Kick-off: pneumatic parallel jaw gripper for rental cells

A firm that rents out pick-and-place cells wants its own gripper, 500 a year. Renters are rough with them, and units come back dusty and are turned round in a small workshop.

**Work.** It handles parts up to 2.5 kg, dry, with friction of 0.15 and a safety factor of four. We need 350 N a jaw at 6 bar, with contact 50 mm ahead of the midpoint between the finger screws. Each jaw travels 12.7 mm, both in step, in 0.2 s or less. Supply reaches 7 bar and carries no oil. The cell's valves trap the air if supply fails. Fingers do get driven into fixtures, so either jaw alone must survive the full thrust at 7 bar.

**Room.** At most 150 mm long, 65 mm high and 185 mm across the open jaws, without fingers; 2.2 kg. It works at 5 to 60 °C.

**Must fit**
- Robot plate: four 1/4-20 screws on a 37 mm square, and two 4 mm dowels at (21.7, 9) and (-21.7, -9) mm from centre.
- Hoses: 1/8 NPT fittings.
- Fingers in stock: two 1/4-20 screws 18.5 mm apart. Their 4 mm cheeks straddle an 18.5 mm tongue, over its front 6 mm and 24 mm inward from the mounting face.
- Magnetic switches: they trip at 6 mT, on clamps for a dovetail rail with a 16 mm head and a 9.5 mm neck.

**Upkeep.** Regreasing no more than once per million cycles. Seals and guides must be replaceable with hand tools.

**Money and means.** Works cost is to stay under 320 euros. We are a small machine shop: no budget for dies or moulds, only parallel pipe taps, and one fitter to assemble.

---

### What a 2.5 kg part asks of the jaws

Two fingers at friction 0.15 and a factor of four need 2.5 × 9.81 × 4 / (2 × 0.15) = 327 N each, so 350 N is a sound rating. Two cases size the gripper:

- **Grip:** 6 bar, jaws nearly open, where the guides hold the least jaw.
- **Jam:** 7 bar, with one jaw taking the whole thrust.

### One piston, two jaws in step

| Choice | Option | Outcome |
|---|---|---|
| Drive | A piston behind each jaw | Two bores, two seal sets and a rack to keep step: loses on cost |
| Drive | One piston and a double wedge | About 335 N a jaw: too weak |
| Drive | **One piston, two bell cranks on rollers** | About 377 N a jaw |
| Guide | Ball rails | Costly, and knocks dent their tracks |
| Guide | **Steel jaws on replaceable keys** | Plain, tough, cheap to renew |
| Housing | One block | Long internal grooves, and no way to lay in the cranks |
| Housing | **Two equal halves** | One part, made 1,000 times a year |

A 32 mm bore with a 12.7 mm rod closes with 407 N. Through a 34:20 crank that is 346 N a jaw before any friction, so it fails. A 40 mm bore gives 0.6 × π/4 × (40² − 12.7²) = 678 N. A 50 mm bore would fit the height, but with the same wall it adds at least 100 g to the cylinder for force we need only if the grip test fails.

Equal crank arms would give only 339 N, so the arms are 34 and 20 mm. Taking off 45 N of seal drag and 30% for pivots, rollers and guides: (678 − 45) / 2 × 1.7 × 0.7 = 377 N. Both losses are estimates.

The wedge, at the same gain and friction of 0.12, leaves 316 / tan 37.3° = 415 N. The guides' own friction then divides that by 1.24.

Both arms end in forks on 8 mm rollers. The rod stays 34 mm from the pivot and the jaw pin 20 mm, so the ratio holds over the whole stroke. The piston moves 12.7 × 34/20 = 21.6 mm, and the cranks swing 17.6° each side of square.

### Cranks sized for a jam

The piston pushes with 880 N at 7 bar. Shared, each rod roller meets its 4.2 mm fork at about 1.0 GPa. In a jam this rises to 1.4 GPa, and to about 1.3 GPa at the jaw roller. Forks and rollers are therefore hardened and ground.

The long arms are halved in thickness and lap in the rod's clevis. The clevis slides between the two keys, which stop it twisting and keep its pin in.

Normally the two cranks' side pushes cancel. In a jam the rod takes 880 × tan 17.6° = 280 N sideways. At full advance this puts 800 N on the rod bush (5 MPa) and 520 N on the piston's wear band (2.4 MPa).

### Guides inside 185 mm

Each jaw is 60 mm long. Closed, their inner ends stand 21 mm apart around a 16 mm clevis, so they can hardly grow inward. Ten millimetres more outward on each side would make 186 mm.

Open, 44.3 mm of jaw stays on the keys. The crank pushes 20 mm ahead of the keys' centre line and the finger loads it at 50 mm. In a jam the guides thus carry 1,496 N × 30 mm = 45 N m, or about 11 MPa mean on the loaded flanks, before the tilted crank adds up to 475 N of side push.

Each crank turns on a steel sleeve whose shoulders clamp both keys. At about 4 kN of screw pull, the shoulders press on the keys at about 200 MPa. That is why the keys are 7075.

### A cylinder without cushions

The length is gland 22.5 + stroke 21.6 + piston 28 + end wall 6.4 = 78.5 mm. Cushions of some 10 mm an end would bring the gripper to about 154 mm. At 140 mm/s, moving parts with half-kilogram fingers carry under 10 mJ, so I chose plain metal stops; cycling must show that they last.

Ports are 1/8-27 NPSF, a straight thread for our taps in which an NPT fitting wedges.

### Pieces, all cut from stock

| Piece | Material | Process |
|---|---|---|
| Cylinder body | 6061-T6 | Sawn square extrusion, bored, milled, hard anodised |
| Housing halves | 6061-T6 | Milled, hard anodised |
| Front cover | 6061-T6 | Milled, anodised |
| Gland, magnet cap | 6061-T6 | Turned, anodised |
| Piston | 6061-T6 | Turned, hard anodised |
| Piston rod | C45 | Turned, milled, ground, chromed |
| Guide keys | 7075-T6 | Milled, hard anodised |
| Jaws | 16MnCr5 | Milled, case hardened, ground |
| Bell cranks | O1 | Milled, hardened, ground |
| Pivot sleeves | 16MnCr5 | Turned, case hardened, ground |
| Rollers | 100Cr6 | Turned, hardened, ground |
| Crank bushes | Phosphor bronze | Turned |
| Switch rail | 6063-T6 | Sawn from stock dovetail extrusion or milled from bar, drilled |
| Nameplate, rear disc | 5052-H32 | Laser cut |

Milling asks for open channels and rounded pocket corners. Splitting the housing at mid-height lays its channels open.

### Bought parts, air and switches

Seals, wiper, wear band, sintered rod bush, magnet ring, pins, dowels and screws are bought. There is no wiring inside. Two hoses come from the cell's valve through flow controls, which set the speed.

The piston carries a 38 mm magnet ring. I estimate 15 mT in a shallow recess beside the rail, but only 5 mT at the rail's flank, so switches must lie in the recess.

### Building and rebuilding it

1. Join rod, rollers, gland, piston and cap into a cartridge, and push it into the cylinder from the front.
2. Screw the cylinder to the lower half.
3. Lay in the jaws with their cranks, forks over the rod's rollers.
4. Slide in the lower key, then fit sleeves and lower pivot screws.
5. Add upper key, upper half, cover and rail.

Before any upkeep, air trapped in the cylinder must be vented by hand. For grease, two screws free the front cover. For the piston seal and the gland's O-ring, four screws let the cylinder come off rearward, leaving piston and gland on the rod. For the rod seal, bush and wiper, the piston's screw then comes out with a 4 mm key, a spare gland goes on, and the screw goes back with fresh removable thread lock. New keys need the halves parted.

### Check against the brief

| Target | Verdict |
|---|---|
| 350 N a jaw | To be tested: 377 N estimated, only 8% spare. If it falls short, the bore must grow |
| 2.5 kg payload | To be tested with the grip |
| 12.7 mm a jaw, in step | Met: 21.6 × 20/34 = 12.7 mm, and one rod drives both |
| 0.2 s | To be tested: 21.6 / 140 = 0.15 s |
| One jaw jammed at 7 bar | To be tested: 1.4 GPa at the rod roller |
| 150 × 65 × 185 mm | Met without the check valves: 134.5 × 57 × 166.4 over screw heads, jaws open. The 10 mm left above the cylinder is too little for them, so the ports are on the side away from the rail. There (185 − 55) / 2 = 65 mm is free, but the chosen valve must also clear the housing, 15.8 mm ahead of the front port: to be checked |
| 2.2 kg | Met by estimate: fixed parts 1.19, piston and rod 0.17, cranks 0.10, jaws 0.48, about 1.94 kg without the check valves, for which 0.26 kg is left. My opening allowance of 1.7 kg left out keys and gland |
| Robot plate | Met: four 1/4-20 holes on a 37 mm square, two 4 mm dowel holes at (21.7, 9) and (-21.7, -9) mm |
| Stock fingers | Met: 1/4-20 holes 18.5 mm apart, an 18.5 mm tongue, 4.45 mm beside the tongue for 4 mm cheeks, and 26.5 mm to the cover when closed, for their 24 mm |
| 1/8 NPT fittings | To be tested for leaks |
| Switches at 6 mT | To be tested, in the recess only: 5 mT at the flank is too weak. Whether the stock clamps let a switch reach the recess must be asked |
| Unoiled air, 5 to 60 °C | To be tested: greased nitrile seals, PTFE band |
| Regreasing per million cycles | To be tested: 1.5 million planned |
| Hand-tool rebuild | Met for keys, piston seal, wear band and gland O-ring. To be tested for the rod seal and the O-ring in the piston's socket, which sit behind the piston's screw. Permanent thread lock would need heat, so the screw has removable lock: with 9.6 N m of tightening and an estimated 5 for the lock, a 150 mm key takes (9.6 + 5) / 0.15 = 97 N by hand. Whether it works loose is to be tested too. The rod bush and wiper are pressed in, so the workshop gets a spare gland with seal, bush and wiper already in it |
| 320 euros | Not costed: pieces, bought parts and our one fitter's hours for 500 a year have to be added up. Equal halves, plain guides and pieces cut from bar serve it. The rail's dovetail section must be bought from stock or milled from bar, since we can't pay for a die |

Weak spots, of which the first two stay open:

- The jaws have no wipers, and the channel is open at its ends, so dust gets in. Units do come back dusty, so wipers must be added at the housing's ends, unless a dusty run of a million cycles shows that keys and grease last.
- The gripper cannot hold a part by itself; it relies on the cell's valves. They can't help if a hose tears off, and up to 2.5 kg falls. This need is missed until a pilot-operated check valve with a hand vent sits directly on each port, since parts can also be held from inside. Which valve fits, and what the two add to the 320 euros, has to be worked out.
- The rail's front screw hole leaves 1.2 mm of wall over the gland's seat. Across the 2.5 mm drill, 7 bar bends it at 0.75 × 0.7 × (1.25 / 1.2)² = 0.6 MPa, against some 270 MPa of yield, so it holds.
- With the piston back, the keys overlap the edge of the rod's cross pin by only 0.7 mm, where chamfer meets chamfer. They are just a backstop: the pin is pressed in at least 0.012 mm tight.

The model that follows doesn't have the check valves yet. These steps and the table's open rows hold up its release:

1. Choose the valves, and pull off the hose that keeps the grip while the jaws hold a full load, first from outside, then from inside.
2. Cycle the piston against its stops, check its screw, then swap a gland by hand.
3. Run a gripper in dust for a million cycles, and add the wipers if its keys or grease don't last.

design.py (build123d, millimetres) builds the pieces and their assembly, and ends with product, the parts list, where each made piece names the folder of its shop programs. Its other words: bodies: what moves as one, the first standing still; joins: how the copies of a body hold; joints: a tree, each at 0 in the pose drawn; flexible: thin and springy; stops: copies that meet at the end of a range; loops: pins that close a linkage; order: each copy with the way it comes from, and how far; show: about six seconds of the product at work; stands: false if it is held, hung or bolted down; mounted: what a wall, door or bench holds; along: threaded on before the wire is fixed; carries: the load of its use; yearly: how many are made in a year; spec: the ratings, loads, sizes and flows of such a product; drives: what moves each axis; tools: tool points with their payload; tolerances: datums, sizes and fits that matter, by piece. Part 1 of 2:

FILE: design.py
"""Double-acting pneumatic parallel gripper: a piston rocks two bell cranks, which slide two H-section jaws.

x runs along the rod (0 at the cylinder's front face), y along the jaw travel, z along the cranks' pivots.
"""
from collections import namedtuple
from math import atan, degrees, pi, radians, tan

from build123d import *


# Blind holes: size and depth, the drill and its depth at full diameter, the 90 degree mouth, the drill's point
DRILL_POINT, CHAMFER, EDGE = 140, 0.5, 0.3
Reamed = namedtuple("Reamed", "d depth drill drilled mouth point", defaults=[DRILL_POINT])
Tapped = namedtuple("Tapped", "d pitch depth drill drilled mouth point", defaults=[DRILL_POINT])

# Housing, two equal halves
HOUSING_L, HOUSING_D, HALF_T = 135, 51.5, 27.5
HOUSING_R = 0.5
CHANNEL_X, CHANNEL_T = 10.3, 13.7
KEY_X, KEY_W, KEY_T, KEY_TOP = 26.5, 18, 8, 17.5
KEY_FACE, KEY_CHAMFER, KEY_R = KEY_TOP - KEY_T, 0.5, 0.8
GUIDE_PLAY = 0.06  # the key's hard coat takes up 0.025 of it
KEY_GROOVE_W = KEY_W + 0.05  # the key finds its place in the jaws before it is clamped
GREASE_Y, GREASE_R, GREASE_DEPTH = (-52, -38, 38, 52), 6, 0.3  # pockets in the keys' flanks, always under a jaw
ROD_GAP_W, ROD_GAP_T = 24, 10  # the clevis and the forks' tips pass the rear wall here
BAY_X, BAY_L, BAY_T, BAY_R = 5, 82, 9, 5.3  # the rear wall is hollowed from inside, to save weight
POCKET_L, POCKET_W, POCKET_R, POCKET_DEPTH = 26, 12, 3.5, 6.5  # and so is the seat of the key
PIVOT_Y = 34
PIVOT_CBORE_D, PIVOT_CBORE_DEPTH, M6_CLEAR, LOCK_WASHER_T = 14, 5, 6.6, 1.6
CORNER_X, CORNER_Y, CORNER_CBORE_DEPTH = 4.8, 58.7, 3.4
M3_CLEAR, M3_CBORE_D = 3.4, 7
CORNER_TAP = Tapped(3, 0.5, 7.5, 2.5, 9, 3.4)
DOWEL_X, DOWEL_Y, DOWEL_D, DOWEL_L = 5.2, 46, 4, 16
DOWEL_TIGHT, DOWEL_SLIP = Reamed(3.98, 8.5, 3.8, 9.5, 4.6), Reamed(4.05, 8.5, 3.8, 9.5, 4.6)
TIE_PITCH, M5_CLEAR, TIE_CBORE_D, TIE_CBORE_DEPTH = 42.5, 5.5, 9.5, 14.5  # cylinder screws
CLOCK_Y, CLOCK_Z = 23.5, 12.5  # two dowels set the lower half on the cylinder
CLOCK_TIGHT, CLOCK_SLIP = Reamed(3.98, 10, 3.8, 11, 4.6), Reamed(4.05, 6.8, 3.8, 7.8, 4.8)
PLATE_X, PLATE_L, PLATE_W, PLATE_R, PLATE_T = 26, 38, 19, 2.5, 0.5
PLATE_PITCH, PLATE_HOLE = 31.5, 2.4
PLATE_TAP = Tapped(2, 0.4, 4.4, 1.6, 5.6, 2.3)

# Front cover: it bridges the jaws' noses, and its four lips fill the gaps beside them and shut the jaw pins in
COVER_L, COVER_W, COVER_T, COVER_SKIN, COVER_R = 88, 31, 2.8, 1.5, 6
COVER_PITCH, EAR_W, EAR_FOOT, EAR_PAST = 34.6, 9, 20, 3.7
LIP_FROM, LIP_H, LIP_PLAY, NOSE_GAP = 22, 8.7, 0.1, 0.35
COVER_TAP = Tapped(3, 0.5, 6.5, 2.5, 8, 3.4)

# Linkage: both arms of a crank are forks on rollers, so the ratio is constant
JAW_TRAVEL, SHORT_ARM = 12.7, 20
RATIO = SHORT_ARM / PIVOT_Y
STROKE = JAW_TRAVEL / RATIO
SWING = degrees(atan(STROKE / 2 / PIVOT_Y))
RUN_PLAY = 0.03
PIN_D, PIN_L, PIN_HOLE = 5, 18, 4.98
ROLLER_D, ROLLER_BORE, ROD_ROLLER_L, JAW_ROLLER_L, ROLLER_EDGE = 8, PIN_D + RUN_PLAY, 4.9, 10, 0.2
CRANK_T, CRANK_BORE, HUB_R, ARM_W = 9, 14, 10, 15
LAP_T, LAP_FROM, LAP_R = 4.2, 26.5, 1
LONG_TIP, SHORT_TIP, TIP_R, CROTCH_R, BLEND_R = 38, 23.2, 2, 4.5, 12
HEEL, LONG_WAIST, SHORT_WAIST, ARM_HOLE_Y = 3, 22, 14, 16.5
FORK_W, FORK_RELIEF_D, FORK_BEHIND = ROLLER_D + RUN_PLAY, 8.4, 1.8
# A flanged bush in each side of a crank; the room between the two holds grease, and pressing closes their bores by 0.02
HUB_BUSH_BORE, HUB_BUSH_L, HUB_BUSH_TIGHT, HUB_FLANGE_D, HUB_FLANGE_T, HUB_LEAD_IN = 12.02, 4, 0.04, 18, 2.5, 1
JOURNAL_D, SEAT_D, SEAT_DEPTH = 12 - RUN_PLAY, 10, 2.6
SLEEVE_L, SLEEVE_RELIEF_W, SLEEVE_RELIEF_D = 39.6, 1, 9.5
SLEEVE_TAP = Tapped(6, 1, 10, 5, SLEEVE_L / 2, 6.6)
KEY_HOLE = 10.2

# Jaws
JAW_SPAN, JAW_BODY_W, NOSE_L, NOSE_T, WEB_T = 141, 32, 10, 18.5, 18.6
JAW_T = 2 * CHANNEL_T - GUIDE_PLAY
RIB_CHAMFER, GROOVE_R = 0.4, 0.5
NOSE_RELIEF_W, NOSE_RELIEF_DEPTH = 3, 0.6  # as wide as the smallest cutter that reaches past the rib
NOSE_GROUND_L = 24  # the nose is ground and relieved as far as a finger sits on it
FINGER_PITCH = 18.5
FINGER_TAP = Tapped(6.35, 1.27, 10, 5.1, 13, 7.9)  # 1/4-20 UNC
JAW_L, JAW_FRONT_WALL, WINDOW_W = 60, 1.7, 13
JAW_SLOT_W, JAW_SLOT_Y, JAW_SLOT_R = CRANK_T + 2 * HUB_FLANGE_T + 0.3, 24, 1  # for the crank's hub
ROLLER_SLOT_W, ROLLER_SLOT_X = JAW_ROLLER_L + 0.5, 14  # narrower in the nose, to leave thick cheeks for the pin
ROLLER_SLOT_R = 0.5  # its corners clear the roller's rims
JAW_PIN_Y = JAW_SPAN / 2 - PIVOT_Y + JAW_TRAVEL / 2

# Cylinder
CYL_L, CYL_W, CYL_R = 78.5, 2 * HALF_T, 3
PORT_X = (-66, -15.8)
PORT = Tapped(10, 0.941, 11.2, 8.7, 13.5, 10.6)
MOUNT_PITCH = 37
MOUNT_TAP = Tapped(6.35, 1.27, 12, 5.1, 15, 6.6)  # 1/4-20 UNC
LOCATOR_Y, LOCATOR_Z, LOCATOR = 21.7, 9, Reamed(4, 7, 3.8, 8, 4.8)  # for 4 mm dowels, H7
DISC_D, DISC_T, DISC_RECESS_D = 25.4, 0.5, 26
RECESS_L, RECESS_W, RECESS_R, RECESS_DEPTH = 58, 34, 3.2, 0.8
BORE, GLAND_SEAT_D, FLANGE_SEAT_D, FLANGE_SEAT_DEPTH = 40, 41, 44.4, 3
LEAD_IN, SEAT_MOUTH = 20, 0.6  # ramps for the seals
TIE_TAP = Tapped(5, 0.8, 10, 4.2, 12.5, 5.5)

# Switch rail
RAIL_X, RAIL_L, RAIL_H, RAIL_W, RAIL_FOOT_W = -39.8, 74.5, 18, 16, 9.5
RAIL_BEVEL, RAIL_NECK_H, RAIL_FLANK_H, RAIL_PITCH = 1.2, 3, 12, 66
RAIL_CBORE_DEPTH = 12.3
RAIL_TAP = Tapped(3, 0.5, 5, 2.5, 5.8, 3.3, 180)  # flat bottomed, to spare the cylinder's wall

# Gland, rod and piston
ROD_D, ROD_RAMP_L, ROD_PLAY = 12.7, 1.5, 0.08  # the chrome takes up 0.04 of the play
FLANGE_D, FLANGE_T = 44, 2.92
GLAND_L, SPIGOT_L, GLAND_NOSE_D, GLAND_BORE, GLAND_PLAY = 22.5, 10, 25, 13, 0.07  # the coats take up 0.04 of the play
GLAND_RING_AT, GLAND_GROOVE_D, GLAND_GROOVE_W = 6.8, 37.8, 2.7
WIPER_D, WIPER_W, WIPER_LIP, WIPER_TIGHT = 19.05, 3.2, 1, 0.08
BUSH_D, BUSH_L, BUSH_TIGHT = 15.88, 12.7, 0.07
SEAL_AT, SEAL_GROOVE_D, SEAL_GROOVE_W, SEAL_W = 16.9, 19.05, 3.8, 3.2
# The clevis slides between the faces of the two keys, which keep the rod from twisting and shut the cross pin in
CLEVIS_W, CLEVIS_T, CLEVIS_R = 16, 2 * KEY_FACE - 0.14, 1
CLEVIS_AHEAD, CLEVIS_BEHIND, CLEVIS_SLOT_W, CLEVIS_ROOT = 7, 13.7, 2 * ROD_ROLLER_L + 0.2, 11.2
ROD_TAP = Tapped(6, 1, 13, 5, 16, 6.5)
PISTON_L, PISTON_BODY_L, PISTON_PLAY = 28, 17, 0.5  # only the wear band touches the bore
PISTON_RING_AT, PISTON_GROOVE_D, PISTON_GROOVE_W = 5, 34.65, 4  # 11 to 12% squeeze, for air
BAND_AT, BAND_GROOVE_D, BAND_GROOVE_W, BAND_T, BAND_W, BAND_SPLIT = 12.2, 36.8, 5.6, 1.55, 5.4, 1.5
# The magnet gives 15 mT to a switch in the side recess, 5 at the rail's flank and 3 on its top
MAGNET_D, MAGNET_BORE, MAGNET_W, MAGNET_PLAY = 38, 28, 4, 0.15
CAP_D, CAP_T, CAP_RECESS, CAP_BOSS_D = 33, 3.5, 1.5, 18
SOCKET_D, SOCKET_DEPTH = 12.72, 14
SOCKET_RING_AT, SOCKET_GROOVE_D, SOCKET_GROOVE_W = 8, 15.05, 2
CSK_HEAD_D, CSK_SUNK = 13.44, 0.3

CAP_AT = PISTON_BODY_L + MAGNET_W + MAGNET_PLAY
CAP_L = PISTON_L - CAP_AT
BORE_DEPTH = GLAND_L + STROKE + PISTON_L
PISTON_X = -GLAND_L - STROKE
CROSS_PIN_X = KEY_X - STROKE / 2
ROD_BEHIND = CROSS_PIN_X - PISTON_X + SOCKET_DEPTH
AXIS_Z = HALF_T

# Force at the rod, N: 6 bar on the rod side (closing), 7 bar on the full face
CLOSING_FORCE = round(0.6 * pi / 4 * (BORE**2 - ROD_D**2))
PEAK_FORCE = round(0.7 * pi / 4 * BORE**2)
GRIP_FORCE, FINGER_REACH = 350, 50  # N a jaw at 6 bar after friction, so far ahead of the keys
PAYLOAD = 2.5  # kg


def revolved(*outline):
    """A solid of revolution about z, from (radius, z) corners."""
    with BuildPart() as body:
        with BuildSketch(Plane.XZ):
            Polygon(*outline, align=None)
        revolve(axis=Axis.Z)
    return body.part


def blind(hole):
    """The room of a tapped or reamed hole that goes down from z = 0."""
    r, core = hole.d / 2, hole.drill / 2
    return revolved((0, 0), (hole.mouth / 2, 0), (r, r - hole.mouth / 2), (r, -hole.depth), (core, -hole.depth),
                    (core, -hole.drilled), (0, -hole.drilled - core * tan(radians(90 - hole.point / 2))))


def counterbored(d, length, head_d, head_depth):
    """The room of a screw hole that goes down from z = 0."""
    return revolved((0, 0), (head_d / 2, 0), (head_d / 2, -head_depth), (d / 2, -head_depth), (d / 2, -length), (0, -length))


def bore_outline():
    """(radius, z) from the front face down: flange seat, gland seat, ramp and bore."""
    seat, ramp = GLAND_SEAT_D / 2, 1 / tan(radians(LEAD_IN))
    return [(FLANGE_SEAT_D / 2, 0), (FLANGE_SEAT_D / 2, -FLANGE_SEAT_DEPTH), (seat + SEAT_MOUTH, -FLANGE_SEAT_DEPTH),
            (seat, -FLANGE_SEAT_DEPTH - SEAT_MOUTH * ramp), (seat, -GLAND_L), (BORE / 2, -GLAND_L - (seat - BORE / 2) * ramp),
            (BORE / 2, -BORE_DEPTH)]


def make_cylinder_body():
    rear = Plane((-CYL_L, 0, 0), x_dir=(0, 1, 0), z_dir=(-1, 0, 0))
    side = Plane((RAIL_X, -CYL_W / 2, 0), x_dir=(1, 0, 0), z_dir=(0, -1, 0))
    with BuildPart() as body:
        Box(CYL_L, CYL_W, CYL_W, align=(Align.MAX, Align.CENTER, Align.CENTER))
        fillet(body.edges().filter_by(lambda e: e.center().X < -1), CYL_R)
        with Locations(Plane.YZ):
            add(revolved((0, 0), *bore_outline(), (0, -BORE_DEPTH)), mode=Mode.SUBTRACT)
            with GridLocations(TIE_PITCH, TIE_PITCH, 2, 2):
                add(blind(TIE_TAP), mode=Mode.SUBTRACT)
            with Locations((-CLOCK_Y, -CLOCK_Z), (CLOCK_Y, -CLOCK_Z)):
                add(blind(CLOCK_TIGHT), mode=Mode.SUBTRACT)
        with Locations(rear):
            Cylinder(DISC_RECESS_D / 2, 2 * DISC_T, mode=Mode.SUBTRACT)
            with GridLocations(MOUNT_PITCH, MOUNT_PITCH, 2, 2):
                add(blind(MOUNT_TAP), mode=Mode.SUBTRACT)
            with Locations((LOCATOR_Y, -LOCATOR_Z), (-LOCATOR_Y, LOCATOR_Z)):
                add(blind(LOCATOR), mode=Mode.SUBTRACT)
        # The ports are on the side away from the rail, where there is room for valves
        with Locations(*[Plane((x, CYL_W / 2, 0), x_dir=(1, 0, 0), z_dir=(0, 1, 0)) for x in PORT_X]):
            add(blind(PORT), mode=Mode.SUBTRACT)
        with BuildSketch(side):
            RectangleRounded(RECESS_L, RECESS_W, RECESS_R)
        extrude(amount=-RECESS_DEPTH, mode=Mode.SUBTRACT)
        with Locations(side):
            with GridLocations(RAIL_PITCH, 0, 2, 1):
                add(blind(RAIL_TAP), mode=Mode.SUBTRACT)
    return body.part


def make_rear_disc():
    with BuildPart() as disc:
        with BuildSketch():
            Circle(DISC_D / 2)
        extrude(amount=DISC_T)
    return disc.part


def rail_section():
    """Corners of the dovetail: across, and up from the foot."""
    foot = RAIL_FOOT_W / 2
    half = [(foot - RAIL_BEVEL, 0), (foot, RAIL_BEVEL), (foot, RAIL_NECK_H), (RAIL_W / 2, RAIL_FLANK_H), (RAIL_W / 2, RAIL_H)]
    return half + [(-across, up) for across, up in reversed(half)]


def make_switch_rail():
    with BuildPart() as rail:
        with BuildSketch(Plane.YZ):
            Polygon(*rail_section(), align=None)
        extrude(amount=RAIL_L / 2, both=True)
        with Locations((-RAIL_PITCH / 2, 0, RAIL_H), (RAIL_PITCH / 2, 0, RAIL_H)):
            add(counterbored(M3_CLEAR, RAIL_H, M3_CBORE_D, RAIL_CBORE_DEPTH), mode=Mode.SUBTRACT)
    return rail.part


def make_housing_half():
    """Joint face on z = 0. Turned over about x, the same piece is the other half.

    The nameplate's holes stay empty in the lower half, and those of the cylinder's dowels in the upper.
    """
    front = Plane.YZ.offset(HOUSING_D)
    rear = Plane((0, 0, CLOCK_Z), x_dir=(0, 1, 0), z_dir=(-1, 0, 0))
    key_floor = Plane((KEY_X, 0, KEY_TOP), x_dir=(1, 0, 0), z_dir=(0, 0, -1))
    joint = Plane((0, 0, 0), x_dir=(1, 0, 0), z_dir=(0, 0, -1))
    with BuildPart() as half:
        with BuildSketch():
            RectangleRounded(HOUSING_D, HOUSING_L, HOUSING_R, align=(Align.MIN, Align.CENTER))
        extrude(amount=HALF_T)
        chamfer(half.edges().group_by(Axis.Z)[0] + half.edges().group_by(Axis.Z)[-1], EDGE)
        with Locations((CHANNEL_X, 0, 0)):
            Box(HOUSING_D, HOUSING_L, CHANNEL_T, align=(Align.MIN, Align.CENTER, Align.MIN), mode=Mode.SUBTRACT)
        with Locations((KEY_X, 0, 0)):
            Box(KEY_GROOVE_W, HOUSING_L, KEY_TOP, align=(Align.CENTER, Align.CENTER, Align.MIN), mode=Mode.SUBTRACT)
        Box(CHANNEL_X, ROD_GAP_W, ROD_GAP_T, align=(Align.MIN, Align.CENTER, Align.MIN), mode=Mode.SUBTRACT)
        with BuildSketch():
            with Locations((BAY_X, 0)):
                RectangleRounded(KEY_X, BAY_L, BAY_R, align=(Align.MIN, Align.CENTER))
        extrude(amount=BAY_T, mode=Mode.SUBTRACT)
        with BuildSketch(key_floor):
            RectangleRounded(POCKET_W, POCKET_L, POCKET_R)
        extrude(amount=-POCKET_DEPTH, mode=Mode.SUBTRACT)
        with Locations(key_floor):
            with GridLocations(0, 2 * PIVOT_Y, 1, 2):
                CounterSinkHole(SEAT_D / 2, SEAT_D / 2 + EDGE, SEAT_DEPTH, counter_sink_angle=90)
        with Locations((KEY_X, PIVOT_Y, HALF_T), (KEY_X, -PIVOT_Y, HALF_T)):
            add(counterbored(M6_CLEAR, HALF_T, PIVOT_CBORE_D, PIVOT_CBORE_DEPTH), mode=Mode.SUBTRACT)
        with Locations((CORNER_X, CORNER_Y, HALF_T)):
            add(counterbored(M3_CLEAR, HALF_T, M3_CBORE_D, CORNER_CBORE_DEPTH), mode=Mode.SUBTRACT)
        with Locations((PLATE_X, PLATE_PITCH / 2, HALF_T), (PLATE_X, -PLATE_PITCH / 2, HALF_T)):
            add(blind(PLATE_TAP), mode=Mode.SUBTRACT)
        with Locations(joint):
            with Locations((CORNER_X, CORNER_Y)):
                add(blind(CORNER_TAP), mode=Mode.SUBTRACT)
            with Locations((DOWEL_X, -DOWEL_Y)):
                add(blind(DOWEL_TIGHT), mode=Mode.SUBTRACT)
            with Locations((DOWEL_X, DOWEL_Y)):
                add(blind(DOWEL_SLIP), mode=Mode.SUBTRACT)
        with Locations(front):
            with Locations((TIE_PITCH / 2, TIE_PITCH / 2), (-TIE_PITCH / 2, TIE_PITCH / 2)):
                add(counterbored(M5_CLEAR, HOUSING_D, TIE_CBORE_D, TIE_CBORE_DEPTH), mode=Mode.SUBTRACT)
            with Locations((0, COVER_PITCH / 2)):
                add(blind(COVER_TAP), mode=Mode.SUBTRACT)
        with Locations(rear):
            with GridLocations(2 * CLOCK_Y, 0, 2, 1):
                add(blind(CLOCK_SLIP), mode=Mode.SUBTRACT)
    return half.part


def cover_outline():
    """A strip with an ear for a screw on each side."""
    ear = COVER_PITCH / 2 + EAR_PAST
    side = [(COVER_W / 2, -EAR_FOOT / 2), (ear, -EAR_W / 2), (ear, EAR_W / 2), (COVER_W / 2, EAR_FOOT / 2)]
    with BuildSketch() as outline:
        Polygon((COVER_W / 2, -COVER_L / 2), *side, (COVER_W / 2, COVER_L / 2), (0, COVER_L / 2), (0, -COVER_L / 2), align=None)
        mirror(about=Plane.YZ)
        fillet(outline.vertices().filter_by_position(Axis.Y, -EAR_FOOT, EAR_FOOT), COVER_R)
    return outline.sketch


def make_front_cover():
    """Its seat on z = 0, the lips toward -z."""
    inner, outer = NOSE_T / 2 + NOSE_GAP, CHANNEL_T - LIP_PLAY
    with BuildPart() as cover:
        with BuildSketch():
            add(cover_outline())
        extrude(amount=COVER_T)
        chamfer(cover.edges().group_by(Axis.Z)[-1], EDGE)
        with BuildSketch():
            with GridLocations(inner + outer, COVER_L / 2 + LIP_FROM, 2, 2):
                Rectangle(outer - inner, COVER_L / 2 - LIP_FROM)
        extrude(amount=-LIP_H)
        chamfer(cover.edges().group_by(Axis.Z)[0].filter_by(Axis.Y), CHAMFER)
        Box(2 * inner, COVER_L, COVER_T - COVER_SKIN, align=(Align.CENTER, Align.CENTER, Align.MIN), mode=Mode.SUBTRACT)
        with GridLocations(COVER_PITCH, 0, 2, 1):
            Hole(M3_CLEAR / 2)
    return cover.part


def grease_pockets():
    """Centres of the shallow arcs in a key's flanks."""
    return [(s * ((KEY_W - GUIDE_PLAY) / 2 + GREASE_R - GREASE_DEPTH), y) for s in (-1, 1) for y in GREASE_Y]


def make_guide_key():
    with BuildPart() as key:
        with BuildSketch():
            RectangleRounded(KEY_W - GUIDE_PLAY, HOUSING_L, KEY_R)
        extrude(amount=KEY_T)
        chamfer(key.edges().group_by(Axis.Z)[0] + key.edges().group_by(Axis.Z)[-1], KEY_CHAMFER)
        with GridLocations(0, 2 * PIVOT_Y, 1, 2):
            Hole(KEY_HOLE / 2)
        with Locations(*grease_pockets()):
            Hole(GREASE_R)
    return key.part


def make_nameplate():
    with BuildPart() as plate:
        with BuildSketch():
            RectangleRounded(PLATE_W, PLATE_L, PLATE_R)
            with GridLocations(0, PLATE_PITCH, 1, 2):
                Circle(PLATE_HOLE / 2, mode=Mode.SUBTRACT)
        extrude(amount=PLATE_T)
    return plate.part


def jaw_slot(width, to_x, corner_r):
    """The room of a slot that is open to the jaw's rear and to its inner end."""
    with BuildPart() as room:
        with BuildSketch(Plane.YZ.offset(to_x)):
            with Locations((JAW_L, 0)):
                SlotCenterToCenter(2 * (JAW_L - JAW_SLOT_Y), width)
        extrude(amount=-JAW_BODY_W - NOSE_L)
        fillet(room.edges().group_by(Axis.X)[-1], corner_r)
    return room.part


def nose_relief():
    """The room of a groove along y, and of the cutter over it."""
    with BuildPart() as room:
        with BuildSketch():
            SlotCenterToCenter(2 * NOSE_GROUND_L, NOSE_RELIEF_W, rotation=90)
        extrude(amount=2 * NOSE_RELIEF_DEPTH, both=True)
        fillet(room.edges().group_by(Axis.Z)[0] + room.edges().group_by(Axis.Z)[-1], GROOVE_R)
    return room.part


def make_jaw():
    """Tool face on y = 0, grooves centred on x = 0."""
    rib = JAW_BODY_W / 2
    with BuildPart() as jaw:
        with BuildSketch(Plane.XZ) as section:
            Rectangle(JAW_BODY_W, JAW_T)
            with GridLocations(0, JAW_T, 1, 2):
                RectangleRounded(KEY_W, JAW_T - WEB_T, GROOVE_R, mode=Mode.SUBTRACT)
            chamfer(section.vertices().group_by(Axis.Y)[0] + section.vertices().group_by(Axis.Y)[-1], RIB_CHAMFER)
            with Locations((rib, 0)):
                Rectangle(NOSE_L, NOSE_T, align=(Align.MIN, Align.CENTER))
            chamfer(section.vertices().group_by(Axis.X)[-1], RIB_CHAMFER)
            fillet([section.vertices().sort_by_distance((rib, s * NOSE_T / 2, 0))[0] for s in (-1, 1)], GROOVE_R)
        extrude(amount=-JAW_L)
        with Locations(*[(rib + NOSE_RELIEF_W / 2, 0, s * (NOSE_T / 2 + NOSE_RELIEF_DEPTH)) for s in (-1, 1)]):
            add(nose_relief(), mode=Mode.SUBTRACT)
        add(jaw_slot(JAW_SLOT_W, ROLLER_SLOT_X, JAW_SLOT_R), mode=Mode.SUBTRACT)
        add(jaw_slot(ROLLER_SLOT_W, rib + NOSE_L - JAW_FRONT_WALL, ROLLER_SLOT_R), mode=Mode.SUBTRACT)
        with BuildSketch():  # window for the pivot sleeve
            with Locations((0, JAW_PIN_Y)):
                SlotCenterToCenter(JAW_TRAVEL, WINDOW_W, rotation=90)
        extrude(amount=JAW_T, both=True, mode=Mode.SUBTRACT)
        with Locations((SHORT_ARM, JAW_PIN_Y, NOSE_T / 2)):
            CounterSinkHole(PIN_HOLE / 2, PIN_HOLE / 2 + EDGE, counter_sink_angle=90)
        with Locations(Plane.XZ):
            with GridLocations(FINGER_PITCH, 0, 2, 1):
                add(blind(FINGER_TAP), mode=Mode.SUBTRACT)
    return jaw.part


def crank_outline():
    """The bell crank before its forks are slotted: short arm along x, long arm along y."""
    arm = ARM_W / 2
    corners = [(-HUB_R, -HUB_R, HUB_R), (HEEL, -HUB_R, BLEND_R), (SHORT_WAIST, -arm, BLEND_R), (SHORT_TIP, -arm, TIP_R),
               (SHORT_TIP, arm, TIP_R), (arm, arm, CROTCH_R), (arm, LONG_TIP, TIP_R), (-arm, LONG_TIP, TIP_R),
               (-arm, LONG_WAIST, BLEND_R), (-HUB_R, HEEL, BLEND_R)]
    with BuildSketch() as outline:
        Polygon(*[corner[:2] for corner in corners], align=None)
        for x, y, radius in corners:
            fillet(outline.vertices().sort_by_distance((x, y, 0))[0], radius)
    return outline.sketch


def make_bell_crank():
    with BuildPart() as crank:
        with BuildSketch():
            add(crank_outline())
            for root, angle in (((SHORT_ARM - FORK_BEHIND, 0), 0), ((0, PIVOT_Y - FORK_BEHIND), 90)):
                with Locations(Location(root, angle)):
                    Circle(FORK_RELIEF_D / 2, mode=Mode.SUBTRACT)
                    Rectangle(ARM_W, FORK_W, align=(Align.MIN, Align.CENTER), mode=Mode.SUBTRACT)
            with Locations((0, ARM_HOLE_Y)):  # saves weight
                Circle(FORK_RELIEF_D / 2, mode=Mode.SUBTRACT)
        extrude(amount=CRANK_T / 2, both=True)
        tines = [(SHORT_TIP, s * FORK_W / 2, 0) for s in (-1, 1)] + [(s * FORK_W / 2, LONG_TIP, 0) for s in (-1, 1)]
        chamfer([crank.edges().filter_by(Axis.Z).sort_by_distance(tip)[0] for tip in tines], CHAMFER)
        Hole(CRANK_BORE / 2)
        chamfer(crank.edges(Select.LAST).filter_by(GeomType.CIRCLE), EDGE)
        with BuildSketch(Plane.YZ):  # the two long arms lap each other in the clevis, each on its own roller
            with Locations((LAP_FROM, LAP_T - CRANK_T / 2)):
                RectangleRounded(ARM_W, CRANK_T, LAP_R, align=(Align.MIN, Align.MIN))
        extrude(amount=ARM_W, both=True, mode=Mode.SUBTRACT)
    return crank.part


def crank_bush_outline():
    """(radius, z) of the outside, from the shank's end to the flange's rim."""
    shank = (CRANK_BORE + HUB_BUSH_TIGHT) / 2
    return [(shank - EDGE, -HUB_BUSH_L), (shank, EDGE - HUB_BUSH_L), (shank, 0), (HUB_FLANGE_D / 2, 0)]


def make_crank_bush():
    """The flange seats on z = 0. Its mouth and the sleeve's chamfer centre the crank from wherever the sleeve's end leaves it."""
    bore, rim = HUB_BUSH_BORE / 2, HUB_FLANGE_D / 2
    with BuildPart() as bush:
        add(revolved((bore, EDGE - HUB_BUSH_L), (bore + EDGE, -HUB_BUSH_L), *crank_bush_outline(), (rim, HUB_FLANGE_T - EDGE),
                     (rim - EDGE, HUB_FLANGE_T), (bore + HUB_LEAD_IN, HUB_FLANGE_T), (bore, HUB_FLANGE_T - HUB_LEAD_IN)))
    return bush.part


def roller(length):
    with BuildPart() as body:
        Cylinder(ROLLER_D / 2, length)
        Hole(ROLLER_BORE / 2)
        chamfer(body.edges().filter_by(GeomType.CIRCLE), ROLLER_EDGE)
    return body.part


def make_rod_roller():
    return roller(ROD_ROLLER_L)


def make_jaw_roller():
    return roller(JAW_ROLLER_L)


def make_pivot_sleeve():
    journal, end, relief = JOURNAL_D / 2, (SEAT_D - RUN_PLAY) / 2, SLEEVE_RELIEF_D / 2
    top = SLEEVE_L / 2
    with BuildPart() as sleeve:
        add(revolved((0, 0), (journal, 0), (journal, KEY_FACE - EDGE), (journal - EDGE, KEY_FACE), (relief, KEY_FACE),
                     (relief, KEY_FACE + SLEEVE_RELIEF_W), (end, KEY_FACE + SLEEVE_RELIEF_W), (end, top - EDGE), (end - EDGE, top), (0, top)))
        with Locations((0, 0, top)):
            add(blind(SLEEVE_TAP), mode=Mode.SUBTRACT)
        mirror(about=Plane.XY)
    return sleeve.part


def gland_outlines():
    """(radius, z) of the outside from the nose to the flange's rim, and of the wiper's and the bush's seats from the front."""
    spigot, nose, wiper, bush = (GLAND_SEAT_D - GLAND_PLAY) / 2, GLAND_NOSE_D / 2, WIPER_D / 2, BUSH_D / 2
    rear = [(nose - CHAMFER, -GLAND_L), (nose, CHAMFER - GLAND_L), (nose, -SPIGOT_L), (spigot - CHAMFER, -SPIGOT_L),
            (spigot, CHAMFER - SPIGOT_L), (spigot, -FLANGE_T), (FLANGE_D / 2, -FLANGE_T)]
    bore = [(wiper + EDGE, 0), (wiper, -EDGE), (wiper, -WIPER_W), (bush + EDGE, -WIPER_W), (bush, -WIPER_W - EDGE),
            (bush, -WIPER_W - BUSH_L), (GLAND_BORE / 2, -WIPER_W - BUSH_L)]
    return rear, bore


def make_gland():
    """The flange's front on z = 0, the nose toward -z."""
    rear, bore = gland_outlines()
    with BuildPart() as gland:
        add(revolved((FLANGE_D / 2, 0), *reversed(rear), (GLAND_BORE / 2, -GLAND_L), *reversed(bore)))
        with BuildSketch(Plane.XZ):
            with Locations((GLAND_GROOVE_D / 2, -GLAND_RING_AT)):
                Rectangle(FLANGE_D, GLAND_GROOVE_W, align=(Align.MIN, Align.CENTER))
            with Locations((0, -SEAL_AT)):
                Rectangle(SEAL_GROOVE_D / 2, SEAL_GROOVE_W, align=(Align.MIN, Align.MAX))
        revolve(axis=Axis.Z, mode=Mode.SUBTRACT)
    return gland.part


def piston_outlines():
    """(radius, z) of the skirt from the rod side, of the magnet's seat from the rear, and of the rod's socket."""
    skirt, seat, socket = (BORE - PISTON_PLAY) / 2, (MAGNET_BORE - MAGNET_PLAY) / 2, SOCKET_D / 2
    end = -CAP_AT - CAP_RECESS
    front = [(skirt - CHAMFER, 0), (skirt, -CHAMFER)]
    rear = [(seat - CHAMFER, end), (seat, end + CHAMFER), (seat, -PISTON_BODY_L), (skirt - CHAMFER, -PISTON_BODY_L),
            (skirt, CHAMFER - PISTON_BODY_L)]
    bore = [(socket + CHAMFER, 0), (socket, -CHAMFER), (socket, -SOCKET_DEPTH)]
    return front, rear, bore


def make_piston():
    """The rod side on z = 0, the magnet's seat toward -z."""
    front, rear, bore = piston_outlines()
    with BuildPart() as piston:
        add(revolved(*front, *reversed(rear), (M6_CLEAR / 2, -CAP_AT - CAP_RECESS), (M6_CLEAR / 2, -SOCKET_DEPTH), *reversed(bore)))
        with BuildSketch(Plane.XZ):
            with Locations((PISTON_GROOVE_D / 2, -PISTON_RING_AT)):
                Rectangle(BORE, PISTON_GROOVE_W, align=(Align.MIN, Align.CENTER))
            with Locations((BAND_GROOVE_D / 2, -BAND_AT)):
                Rectangle(BORE, BAND_GROOVE_W, align=(Align.MIN, Align.CENTER))
            with Locations((0, -SOCKET_RING_AT)):
                Rectangle(SOCKET_GROOVE_D / 2, SOCKET_GROOVE_W, align=(Align.MIN, Align.CENTER))
        revolve(axis=Axis.Z, mode=Mode.SUBTRACT)
    return piston.part


def cap_outlines():
    """(radius, z) of the outside from the stop boss to the rim, and of the recess that fits over the magnet's seat."""
    boss, rim, recess = CAP_BOSS_D / 2, CAP_D / 2, MAGNET_BORE / 2
    rear = [(boss - CHAMFER, -CAP_L), (boss, CHAMFER - CAP_L), (boss, -CAP_T), (rim - CHAMFER, -CAP_T), (rim, CHAMFER - CAP_T)]
    return rear, [(recess + EDGE, 0), (recess, -EDGE), (recess, -CAP_RECESS)]


def make_magnet_cap():
    """Its rim, on z = 0, keeps the magnet on the piston without squeezing it; its boss is the rear stop."""
    rear, recess = cap_outlines()
    with BuildPart() as cap:
        add(revolved((0, -CAP_L), *rear, (CAP_D / 2, 0), *recess, (0, -CAP_RECESS)))
        with Locations(Plane((0, 0, -CAP_L), z_dir=(0, 0, -1))):
            CounterSinkHole(M6_CLEAR / 2, CSK_HEAD_D / 2 + CSK_SUNK, counter_sink_angle=90)
    return cap.part


def make_piston_rod():
    """The cross pin lies on the x axis, the shank points to -z."""
    shank, cheek = (ROD_D - ROD_PLAY) / 2, CLEVIS_SLOT_W / 2
    tail = Plane((0, 0, -ROD_BEHIND), z_dir=(0, 0, -1))
    with BuildPart() as rod:
        with BuildSketch(Plane.XY.offset(-CLEVIS_BEHIND)):
            RectangleRounded(CLEVIS_T, CLEVIS_W, CLEVIS_R)
        extrude(amount=CLEVIS_BEHIND + CLEVIS_AHEAD)
        chamfer(rod.edges().group_by(Axis.Z)[-1], CHAMFER)
        add(revolved((0, -CLEVIS_BEHIND), (shank, -CLEVIS_BEHIND), (shank, ROD_RAMP_L - ROD_BEHIND), (shank - CHAMFER, -ROD_BEHIND),
                     (0, -ROD_BEHIND)))
        with BuildSketch(Plane.XZ):
            Polygon((0, -CLEVIS_ROOT), (cheek, -CLEVIS_ROOT), (cheek, CLEVIS_AHEAD - CHAMFER), (cheek + CHAMFER, CLEVIS_AHEAD),
                    (0, CLEVIS_AHEAD), align=None)
            mirror(about=Plane.YZ)
        extrude(amount=CLEVIS_W, both=True, mode=Mode.SUBTRACT)
        with Locations(Plane((-CLEVIS_T / 2, 0, 0), z_dir=(-1, 0, 0))):
            CounterSinkHole(PIN_HOLE / 2, PIN_HOLE / 2 + EDGE, counter_sink_angle=90)
        with Locations(tail):
            add(blind(ROD_TAP), mode=Mode.SUBTRACT)
    return rod.part


def socket_screw(d, length, head, key, key_depth):
    """head: its outline as (radius, z), from the shank to the top."""
    top = head[-1][1]
    with BuildPart() as screw:
        add(revolved((0, -length), (0.4 * d, -length), (d / 2, 0.1 * d - length), *head, (0, top)))
        with BuildSketch(Plane.XY.offset(top)):
            RegularPolygon(key / 2, 6, major_radius=False)
        extrude(amount=-key_depth, mode=Mode.SUBTRACT)
    return screw.part


def cap_screw(d, length, head_d, key):
    return socket_screw(d, length, [(d / 2, 0), (head_d / 2, 0), (head_d / 2, 0.9 * d), (head_d / 2 - 0.1 * d, d)], key, 0.55 * d)


def make_cylinder_screw():
    return cap_screw(5, 45, 8.5, 4)


def make_corner_screw():
    return cap_screw(3, 30, 5.5, 2.5)


def make_rail_screw():
    return cap_screw(3, 10, 5.5, 2.5)


def make_piston_screw():
    return socket_screw(6, 25, [(3, 3 - CSK_HEAD_D / 2), (CSK_HEAD_D / 2, 0)], 4, 2.5)


def button_screw(d, length, head_d, key):
    top, rim = 0.55 * d, d / 12
    with BuildPart() as screw:
        with BuildSketch(Plane.XZ):
            with BuildLine():
                Polyline((0.4 * d, top), (0, top), (0, -length), (0.4 * d, -length), (d / 2, 0.1 * d - length), (d / 2, 0),
                         (head_d / 2, 0), (head_d / 2, rim))
                RadiusArc((head_d / 2, rim), (0.4 * d, top), -0.53 * head_d)
            make_face()
        revolve(axis=Axis.Z)
        with BuildSketch(Plane.XY.offset(top)):
            RegularPolygon(key / 2, 6, major_radius=False)
        extrude(amount=-0.35 * d, mode=Mode.SUBTRACT)
    return screw.part


def make_pivot_screw():
    return button_screw(6, 12, 10.5, 4)


def make_cover_screw():
    return button_screw(3, 8, 5.7, 2)


def make_plate_screw():
    with BuildPart() as screw:
        with BuildSketch():
            RegularPolygon(2, 6, major_radius=False)
        extrude(amount=1.4)
        Cylinder(1, 4, align=(Align.CENTER, Align.CENTER, Align.MAX))
    return screw.part


def ring(bore, outside, width):
    return revolved((bore / 2, 0), (outside / 2, 0), (outside / 2, width), (bore / 2, width))


def split_ring(bore, outside, width, split):
    with BuildPart() as body:
        add(ring(bore, outside, width))
        Box(outside, split, width, align=(Align.MIN, Align.CENTER, Align.MIN), mode=Mode.SUBTRACT)
    return body.part


def make_lock_washer():
    """Pressed flat."""
    return split_ring(6.1, 11.8, LOCK_WASHER_T, 0.8)


def make_rod_bush():
    """The outside as sold; the bore, sold at 12.75, as it closes in its seat."""
    inner, outer = ROD_D / 2, (BUSH_D + BUSH_TIGHT) / 2
    return revolved((inner, EDGE), (inner + EDGE, 0), (outer - EDGE, 0), (outer, EDGE), (outer, BUSH_L - EDGE), (outer - EDGE, BUSH_L),
                    (inner + EDGE, BUSH_L), (inner, BUSH_L - EDGE))


def make_magnet_ring():
    with BuildPart() as magnet:
        add(ring(MAGNET_BORE, MAGNET_D, MAGNET_W))
        chamfer(magnet.edges().filter_by(GeomType.CIRCLE), EDGE)
    return magnet.part


def make_wear_band():
    """It opens at its split to pass the piston's land; the cylinder bore keeps it in its groove."""
    return split_ring(BAND_GROOVE_D, BAND_GROOVE_D + 2 * BAND_T, BAND_W, BAND_SPLIT)


def dowel(d, length):
    r, c = d / 2, d / 10
    return revolved((0, 0), (r - c, 0), (r, c), (r, length - c), (r - c, length), (0, length))


def make_housing_dowel():
    return dowel(DOWEL_D, DOWEL_L)


def make_cylinder_dowel():
    return dowel(DOWEL_D, DOWEL_L)


def make_cross_pin():
    return dowel(PIN_D, PIN_L)


def make_jaw_pin():
    return dowel(PIN_D, PIN_L)


def o_ring(bore, cord):
    with BuildPart() as seal:
        Torus((bore + cord) / 2, cord / 2)
    return seal.part


def make_piston_seal():
    return o_ring(34, 3)


def make_gland_seal():
    return o_ring(37, 2)


def make_socket_seal():
    return o_ring(12.5, 1.5)


def make_rod_seal():
    """A U-cup: heel on z = 0, lips toward the pressure, drawn at their free size."""
    inner, outer, lip = ROD_D / 2, SEAL_GROOVE_D / 2, 0.3
    return revolved((inner + 0.1, 0), (outer - 0.1, 0), (outer + lip, 0.4 - SEAL_W), (outer - 0.6, -SEAL_W),
                    ((inner + outer) / 2, -1.4), (inner + 0.6, -SEAL_W), (inner - lip, 0.4 - SEAL_W))


def make_rod_wiper():
    """Its case's front on z = 0, the lip toward +z, drawn at its free size."""
    inner, outer, lip = ROD_D / 2, (WIPER_D + WIPER_TIGHT) / 2, 0.2
    return revolved((inner + 1.2, -WIPER_W), (outer - EDGE, -WIPER_W), (outer, EDGE - WIPER_W), (outer, 0), (inner + 1.4, 0),
                    (inner + lip, WIPER_LIP), (inner - lip, WIPER_LIP), (inner + 1.2, -WIPER_W / 2))


def at(x=0, y=0, z=0, turn=(0, 0, 0)):
    """A place, with z counted from the rod's axis."""
    return Location((x, y, AXIS_Z + z), turn)

FORWARD, REARWARD, SIDEWAYS = (0, 90, 0), (0, -90, 0), (90, 0, 0)
# The gripper repeats itself half a turn about the rod
BOTH = [Location(), at(turn=(180, 0, 0)) * at().inverse()]
PIVOTS = [(side, y) for side in BOTH for y in (-PIVOT_Y, PIVOT_Y)]
TIES = [(y * TIE_PITCH / 2, z * TIE_PITCH / 2) for z in (1, -1) for y in (-1, 1)]
WASHER_Z = HALF_T - PIVOT_CBORE_DEPTH

if __name__ == "__main__":
    half, key, jaw, crank = make_housing_half(), make_guide_key(), make_jaw(), make_bell_crank()
    sleeve, crank_bush, jaw_pin = make_pivot_sleeve(), make_crank_bush(), make_jaw_pin()
    rod_roller, jaw_roller, cylinder_dowel = make_rod_roller(), make_jaw_roller(), make_cylinder_dowel()
    lock_washer, pivot_screw, corner_screw = make_lock_washer(), make_pivot_screw(), make_corner_screw()
    housing_dowel, cylinder_screw = make_housing_dowel(), make_cylinder_screw()
    rail_screw, plate_screw, cover_screw = make_rail_screw(), make_plate_screw(), make_cover_screw()
    assembly = Compound(children=[
        at() * make_cylinder_body(),  # Cylinder body-1
        at(DISC_T - CYL_L, turn=REARWARD) * make_rear_disc(),  # Rear disc-1
        at(RAIL_X, -CYL_W / 2, turn=SIDEWAYS) * make_switch_rail(),  # Switch rail-1
        *[at(RAIL_X + s * RAIL_PITCH / 2, RAIL_CBORE_DEPTH - RAIL_H - CYL_W / 2, turn=SIDEWAYS) * rail_screw for s in (-1, 1)],  # Rail screw
        at(turn=FORWARD) * make_gland(),  # Gland-1
        at(turn=FORWARD) * make_rod_wiper(),  # Rod wiper-1
        at(-WIPER_W - BUSH_L, turn=FORWARD) * make_rod_bush(),  # Rod bush-1
        at(-SEAL_AT, turn=FORWARD) * make_rod_seal(),  # Rod seal-1
        at(-GLAND_RING_AT, turn=FORWARD) * make_gland_seal(),  # Gland seal-1
        at(PISTON_X, turn=FORWARD) * make_piston(),  # Piston-1
        at(PISTON_X - PISTON_RING_AT, turn=FORWARD) * make_piston_seal(),  # Piston seal-1
        at(PISTON_X - BAND_AT - BAND_W / 2, turn=FORWARD) * make_wear_band(),  # Wear band-1
        at(PISTON_X - PISTON_BODY_L - MAGNET_W, turn=FORWARD) * make_magnet_ring(),  # Magnet ring-1
        at(PISTON_X - CAP_AT, turn=FORWARD) * make_magnet_cap(),  # Magnet cap-1
        at(PISTON_X - SOCKET_RING_AT, turn=FORWARD) * make_socket_seal(),  # Socket seal-1
        at(PISTON_X - PISTON_L + CSK_SUNK, turn=REARWARD) * make_piston_screw(),  # Piston screw, thread lock-1
        at(CROSS_PIN_X, turn=FORWARD) * make_piston_rod(),  # Piston rod-1
        at(CROSS_PIN_X, 0, -PIN_L / 2) * make_cross_pin(),  # Cross pin-1
        *[side * at(CROSS_PIN_X, 0, -CLEVIS_SLOT_W / 4) * rod_roller for side in BOTH],  # Rod roller
        *[at(-CLOCK_TIGHT.depth, s * CLOCK_Y, -CLOCK_Z, FORWARD) * cylinder_dowel for s in (-1, 1)],  # Cylinder dowel
        *[side * at() * half for side in BOTH],  # Housing half
        *[side * at(KEY_X, 0, KEY_FACE) * key for side in BOTH],  # Guide key
        *[side * at(DOWEL_X, DOWEL_Y, -DOWEL_L / 2) * housing_dowel for side in BOTH],  # Housing dowel
        *[side * at(CORNER_X, CORNER_Y, HALF_T - CORNER_CBORE_DEPTH) * corner_screw for side in BOTH],  # Corner screw
        *[at(HOUSING_D - TIE_CBORE_DEPTH, y, z, FORWARD) * cylinder_screw for y, z in TIES],  # Cylinder screw
        *[side * at(KEY_X, -PIVOT_Y) * sleeve for side in BOTH],  # Pivot sleeve
        *[side * at(KEY_X, y, WASHER_Z) * lock_washer for side, y in PIVOTS],  # Lock washer
        *[side * at(KEY_X, y, WASHER_Z + LOCK_WASHER_T) * pivot_screw for side, y in PIVOTS],  # Pivot screw
        *[side * at(KEY_X, -PIVOT_Y, 0, (0, 0, SWING)) * crank for side in BOTH],  # Bell crank
        *[side * at(KEY_X, -PIVOT_Y, s * CRANK_T / 2, (90 - 90 * s, 0, 0)) * crank_bush for side in BOTH for s in (1, -1)],  # Crank bush
        *[at(KEY_X, s * JAW_SPAN / 2, 0, (90 + 90 * s, 0, 0)) * jaw for s in (-1, 1)],  # Jaw
        *[side * at(KEY_X + SHORT_ARM, JAW_PIN_Y - JAW_SPAN / 2, -PIN_L / 2) * jaw_pin for side in BOTH],  # Jaw pin
        *[side * at(KEY_X + SHORT_ARM, JAW_PIN_Y - JAW_SPAN / 2) * jaw_roller for side in BOTH],  # Jaw roller
        at(HOUSING_D, turn=FORWARD) * make_front_cover(),  # Front cover-1
        *[at(HOUSING_D + COVER_T, 0, s * COVER_PITCH / 2, FORWARD) * cover_screw for s in (1, -1)],  # Cover screw
        at(PLATE_X, 0, HALF_T) * make_nameplate(),  # Nameplate-1
        *[at(PLATE_X, s * PLATE_PITCH / 2, HALF_T + PLATE_T) * plate_screw for s in (-1, 1)],  # Plate screw
    ])


def put(*copies, way, travel):
    return {"put": list(copies), "from": way, "travel": travel}


def jaw_groups(n, way):
    """A crank with its bushes; then a jaw with its roller and pin, and the crank slid in from behind."""
    return [{"group": f"crank {n}", "steps": [
                {"put": [f"Bell crank-{n}"]},
                put(f"Crank bush-{2 * n - 1}", way=[0, 0, way], travel=10),
                put(f"Crank bush-{2 * n}", way=[0, 0, -way], travel=10)]},
            {"group": f"jaw {n}", "steps": [
                {"put": [f"Jaw-{n}"]},
                put(f"Jaw roller-{n}", way=[0, way, 0], travel=25),
                put(f"Jaw pin-{n}", way=[0, 0, way], travel=25),
                {"put": [f"@crank {n}"], "path": [[-8, -8 * way * SLOPE, 0], [-40, 0, 0]]}]}]


def fit(point, size, **more):
    return {"at": list(point), "size": size, **more}


def place(point, within):
    return {"at": list(point), "place": within}


FRONT, REAR, UP, DOWN, NEAR = [1, 0, 0], [-1, 0, 0], [0, 0, 1], [0, 0, -1], [0, -1, 0]
PISTON_SCREW = "Piston screw, thread lock"
HARD_COAT, BLACK_COAT = "#5e5742 hard anodised", "#2e2c25 hard anodised"
SLOPE = tan(radians(SWING))

product = {
    "name": "Pneumatic parallel jaw gripper",
    "yearly": 500,
    "pieces": {
        "Cylinder body": {"folder": "cylinder_body", "material": "aluminium 6061-T6", "finish": HARD_COAT},
        "Rear disc": {"folder": "rear_disc", "material": "aluminium 5052-H32", "finish": "#b09c78 anodised"},
        "Switch rail": {"folder": "switch_rail", "material": "aluminium 6063-T6", "finish": "#2e2c25 anodised"},
        "Gland": {"folder": "gland", "material": "aluminium 6061-T6", "finish": "anodised aluminium"},
        "Piston": {"folder": "piston", "material": "aluminium 6061-T6", "finish": HARD_COAT},
        "Magnet cap": {"folder": "magnet_cap", "material": "aluminium 6061-T6", "finish": "anodised aluminium"},
        "Piston rod": {"folder": "piston_rod", "material": "steel C45", "finish": "chrome"},
        "Housing half": {"folder": "housing_half", "material": "aluminium 6061-T6", "finish": BLACK_COAT},
        "Front cover": {"folder": "front_cover", "material": "aluminium 6061-T6", "finish": "#2e2c25 anodised"},
        "Guide key": {"folder": "guide_key", "material": "aluminium 7075-T6", "finish": BLACK_COAT},
        "Jaw": {"folder": "jaw", "material": "case-hardening steel 16MnCr5", "finish": "#5d5a50 blackened steel"},
        "Bell crank": {"folder": "bell_crank", "material": "tool steel O1", "finish": "blackened steel"},
        "Crank bush": {"folder": "crank_bush", "material": "phosphor bronze", "finish": "bronze"},
        "Rod roller": {"folder": "rod_roller", "material": "bearing steel 100Cr6", "finish": "steel"},
        "Jaw roller": {"folder": "jaw_roller", "material": "bearing steel 100Cr6", "finish": "steel"},
        "Pivot sleeve": {"folder": "pivot_sleeve", "material": "case-hardening steel 16MnCr5", "finish": "blackened steel"},
        "Nameplate": {"folder": "nameplate", "material": "aluminium 5052-H32", "finish": "#cfc9b2 anodised"},
        # Every screw goes in with removable thread lock, the piston's too, so that the gland can be changed by hand.
        # Torques in N m: piston 9.6, pivots 5, cylinder 4, corners, cover and rail 0.9, nameplate 0.2
        "Rail screw": {"bought": "ISO4762 M3x10", "finish": "blackened steel"},
        "Corner screw": {"bought": "ISO4762 M3x30", "finish": "blackened steel"},
        "Cylinder screw": {"bought": "ISO4762 M5x45", "finish": "blackened steel"},
        "Pivot screw": {"bought": "ISO7380 M6x12", "finish": "blackened steel"},
        "Cover screw": {"bought": "ISO7380 M3x8", "finish": "blackened steel"},
        PISTON_SCREW: {"bought": "ISO10642 M6x25", "finish": "blackened steel"},
        "Plate screw": {"bought": "ISO4017 M2x4", "finish": "zinc steel"},
        "Lock washer": {"bought": "split lock washer DIN 127 B6", "material": "spring steel", "finish": "blackened steel", "grams": 1},
        "Housing dowel": {"bought": "ISO2338 4x16"},
        "Cylinder dowel": {"bought": "ISO2338 4x16"},
        "Cross pin": {"bought": "hardened dowel pin ISO 8734 5 m6 x 18", "material": "bearing steel 100Cr6", "finish": "steel", "grams": 2.7},
        "Jaw pin": {"bought": "hardened dowel pin ISO 8734 5 m6 x 18", "material": "bearing steel 100Cr6", "finish": "steel", "grams": 2.7},
        "Rod bush": {"bought": "oil-filled sintered bronze bush 1/2 x 5/8 x 1/2 in", "material": "sintered bronze", "finish": "bronze", "grams": 6},
        "Rod seal": {"bought": "NBR U-cup rod seal 1/2 x 3/4 x 1/8 in", "material": "rubber NBR", "finish": "black rubber", "grams": 0.5},
        "Rod wiper": {"bought": "metal-cased NBR rod wiper 1/2 x 3/4 x 1/8 in", "material": "rubber NBR", "finish": "black rubber", "grams": 1.5},
        "Gland seal": {"bought": "ORING 37x2", "material": "rubber NBR"},
        "Piston seal": {"bought": "ORING 34x3", "material": "rubber NBR"},
        "Socket seal": {"bought": "ORING 12.5x1.5", "material": "rubber NBR"},
        "Wear band": {"bought": "split PTFE piston guide ring for a 40 bore, 5.4 x 1.55", "material": "PTFE", "finish": "brown plastic",
                      "grams": 2.2, "flexible": True},
        "Magnet ring": {"bought": "sintered NdFeB ring magnet N42H 38 x 28 x 4, axial, nickel plated", "finish": "nickel", "grams": 15.5},
    },
    # The rollers turn freely on their pins, and are counted with them
    "bodies": {
        "frame": ["Cylinder body-1", "Housing half-1", "Housing half-2"],
        "piston": ["Piston-1", "Piston seal-1", "Wear band-1", "Magnet ring-1", "Magnet cap-1", "Socket seal-1", f"{PISTON_SCREW}-1",
                   "Piston rod-1", "Cross pin-1", "Rod roller-1", "Rod roller-2"],
        "near crank": ["Bell crank-1", "Crank bush-1", "Crank bush-2"],
        "far crank": ["Bell crank-2", "Crank bush-3", "Crank bush-4"],
        "near jaw": ["Jaw-1", "Jaw pin-1", "Jaw roller-1"],
        "far jaw": ["Jaw-2", "Jaw pin-2", "Jaw roller-2"],
    },
    "joins": [
        ["Rod bush-1", "Gland-1", "press"],
        ["Rod wiper-1", "Gland-1", "press"],
        ["Cross pin-1", "Piston rod-1", "press"],
        ["Magnet ring-1", "Piston-1", "glue"],
        *[[f"Jaw pin-{n}", f"Jaw-{n}", "press"] for n in (1, 2)],
        *[[f"Crank bush-{n}", f"Bell crank-{(n + 1) // 2}", "press"] for n in (1, 2, 3, 4)],
        *[[f"Housing dowel-{n}", f"Housing half-{n}", "press"] for n in (1, 2)],
        *[[f"Cylinder dowel-{n}", "Cylinder body-1", "press"] for n in (1, 2)],
        ["Rear disc-1", "Cylinder body-1", "glue"],
    ],
    "joints": [
        {"name": "piston", "type": "slide", "on": "frame", "moves": "piston", "at": [PISTON_X, 0, AXIS_Z], "axis": FRONT, "range": [0, STROKE]},
        *[{"name": f"{side} crank", "type": "hinge", "on": "frame", "moves": f"{side} crank", "at": [KEY_X, s * PIVOT_Y, AXIS_Z],
           "axis": [0, 0, s], "range": [0, 2 * SWING]} for side, s in (("near", -1), ("far", 1))],
        *[{"name": f"{side} jaw", "type": "slide", "on": "frame", "moves": f"{side} jaw", "at": [KEY_X, s * JAW_SPAN / 2, AXIS_Z],
           "axis": [0, s, 0], "range": [0, JAW_TRAVEL]} for side, s in (("near", -1), ("far", 1))],
    ],
    "loops": [
        *[{"between": [f"{side} crank", "piston"], "type": "slot", "at": [CROSS_PIN_X, 0, AXIS_Z + s * (CRANK_T - LAP_T) / 2],
           "axis": UP, "along": [SLOPE, s, 0]} for side, s in (("near", -1), ("far", 1))],
        *[{"between": [f"{side} crank", f"{side} jaw"], "type": "slot", "at": [KEY_X + SHORT_ARM, s * (JAW_SPAN / 2 - JAW_PIN_Y), AXIS_Z],
           "axis": UP, "along": [1, -s * SLOPE, 0]} for side, s in (("near", -1), ("far", 1))],
    ],
    "stops": [
        {"joint": "piston", "at": 0, "between": ["Magnet cap-1", "Cylinder body-1"]},
        {"joint": "piston", "at": STROKE, "between": ["Piston-1", "Gland-1"]},
    ],
    # Supply: filtered air at 2 to 7 bar from a 5/2 valve. The rear port opens the jaws, the front port closes them.
    # The user's meter-out flow controls set the speed, and the cell's valves trap the air if supply fails.
    # If a hose tears off, the part still falls: the ports have no pilot-operated check valves yet.
    # There are no electrics: the user's switches clamp to the rail, lie in the side recess and sense the piston's magnet.
    "drives": [{"joint": "piston", "by": ["Cylinder body-1", "Piston-1"], "rated": CLOSING_FORCE, "peak": PEAK_FORCE, "speed": 140}],
    "tools": [{"on": "Jaw-1", "at": [KEY_X, -JAW_SPAN / 2, AXIS_Z], "payload_kg": PAYLOAD}],
    "carries": [{"on": ["Jaw-1", "Jaw-2"], "newtons": round(9.81 * PAYLOAD)}],
    # Sizes hold before coating. The keys' coat makes their stack with the sleeves 0.05 longer than its room,
    # so the pivot screws clamp the keys and leave the jaws free. The cylinder bore has its Ra after coating and polishing.
    "tolerances": {
        "Cylinder body": {"general": "ISO 2768-mK", "datums": [[0, 0, CYL_W / 2 - 2], [-SPIGOT_L, 0, -GLAND_SEAT_D / 2]], "features": [
            fit((PISTON_X, 0, -BORE / 2), "H8", position=0.03, ra=0.4),
            fit((-SPIGOT_L, 0, -GLAND_SEAT_D / 2), "H8", ra=0.8),
            place((-FLANGE_SEAT_DEPTH, 0, 0.4 - FLANGE_D / 2), 0.03),
            *[fit((-DOWEL_D, s * CLOCK_Y, -CLOCK_Z), "H7", position=0.03) for s in (-1, 1)],
            *[fit((LOCATOR.d - CYL_L, s * LOCATOR_Y, s * LOCATOR_Z), "H7", position=0.05) for s in (-1, 1)]]},
        "Housing half": {"general": "ISO 2768-mK", "datums": [[DOWEL_X, PIVOT_Y, 0], [KEY_X - KEY_GROOVE_W / 2, 0, KEY_TOP - 1]], "features": [
            place((KEY_X + KEY_W, 0, CHANNEL_T), 0.015),
            place((KEY_X + KEY_W / 2 - 1, 0, KEY_TOP), 0.015),
            place((KEY_X + KEY_GROOVE_W / 2, 0, KEY_TOP - 1), 0.02),
            place((CHANNEL_X, DOWEL_Y, BAY_T), 0.05),
            place((HOUSING_D, PIVOT_Y, KEY_TOP), 0.08),
            *[fit((KEY_X + SEAT_D / 2, s * PIVOT_Y, KEY_TOP + 1), "H7", position=0.02) for s in (-1, 1)],
            *[fit((DOWEL_X, s * DOWEL_Y, DOWEL_D), "H7", position=0.02) for s in (-1, 1)],
            *[fit((DOWEL_D, s * CLOCK_Y, CLOCK_Z), "H7", position=0.03) for s in (-1, 1)]]},
        "Front cover": {"general": "ISO 2768-mK", "datums": [[COVER_PITCH / 2 - 3, 0, 0], [CHANNEL_T - LIP_PLAY, COVER_L / 3, -LIP_H / 2]], "features": [
            place((LIP_PLAY - CHANNEL_T, COVER_L / 3, -LIP_H / 2), 0.05),
            *[place((s * (NOSE_T / 2 + NOSE_GAP), COVER_L / 3, -LIP_H / 2), 0.05) for s in (-1, 1)],
            place((CHANNEL_T - 2, COVER_L / 3, -LIP_H), 0.05),
            place((0, 0, COVER_T - COVER_SKIN), 0.05)]},
        "Jaw": {"general": "ISO 2768-mK", "datums": [[-KEY_W * 0.7, JAW_L / 2, -JAW_T / 2], [KEY_W / 2, JAW_L / 2, KEY_FACE + 2], [0, 0, 0]], "features": [
            place((-KEY_W * 0.7, JAW_L / 2, JAW_T / 2), 0.01),
            place((-KEY_W / 2, JAW_L / 2, KEY_FACE + 2), 0.01),
            *[fit((SHORT_ARM + PIN_HOLE / 2, JAW_PIN_Y, s * (NOSE_T / 2 - 2)), "H6", position=0.04) for s in (-1, 1)],
            *[place((s * JAW_BODY_W / 2, JAW_L / 2, KEY_FACE + 2), 0.05) for s in (-1, 1)],
            place((JAW_BODY_W / 2 + NOSE_L, JAW_L / 2, 0), 0.05),
            place((JAW_BODY_W / 2 + NOSE_L - JAW_FRONT_WALL, JAW_PIN_Y, 0), 0.1),
            *[place((SHORT_ARM + 2, JAW_L / 2, s * NOSE_T / 2), 0.05) for s in (-1, 1)],
            *[place((-KEY_W / 2, JAW_PIN_Y, s * JAW_SLOT_W / 2), 0.05) for s in (-1, 1)],
            *[place((SHORT_ARM, JAW_L / 2, s * ROLLER_SLOT_W / 2), 0.05) for s in (-1, 1)]]},
        "Guide key": {"general": "ISO 2768-mK", "datums": [[0, 0, KEY_T], [(KEY_W - GUIDE_PLAY) / 2, 0, KEY_T / 2]], "features": [
            place((0, 0, 0), 0.02), place(((GUIDE_PLAY - KEY_W) / 2, 0, KEY_T / 2), 0.015)]},
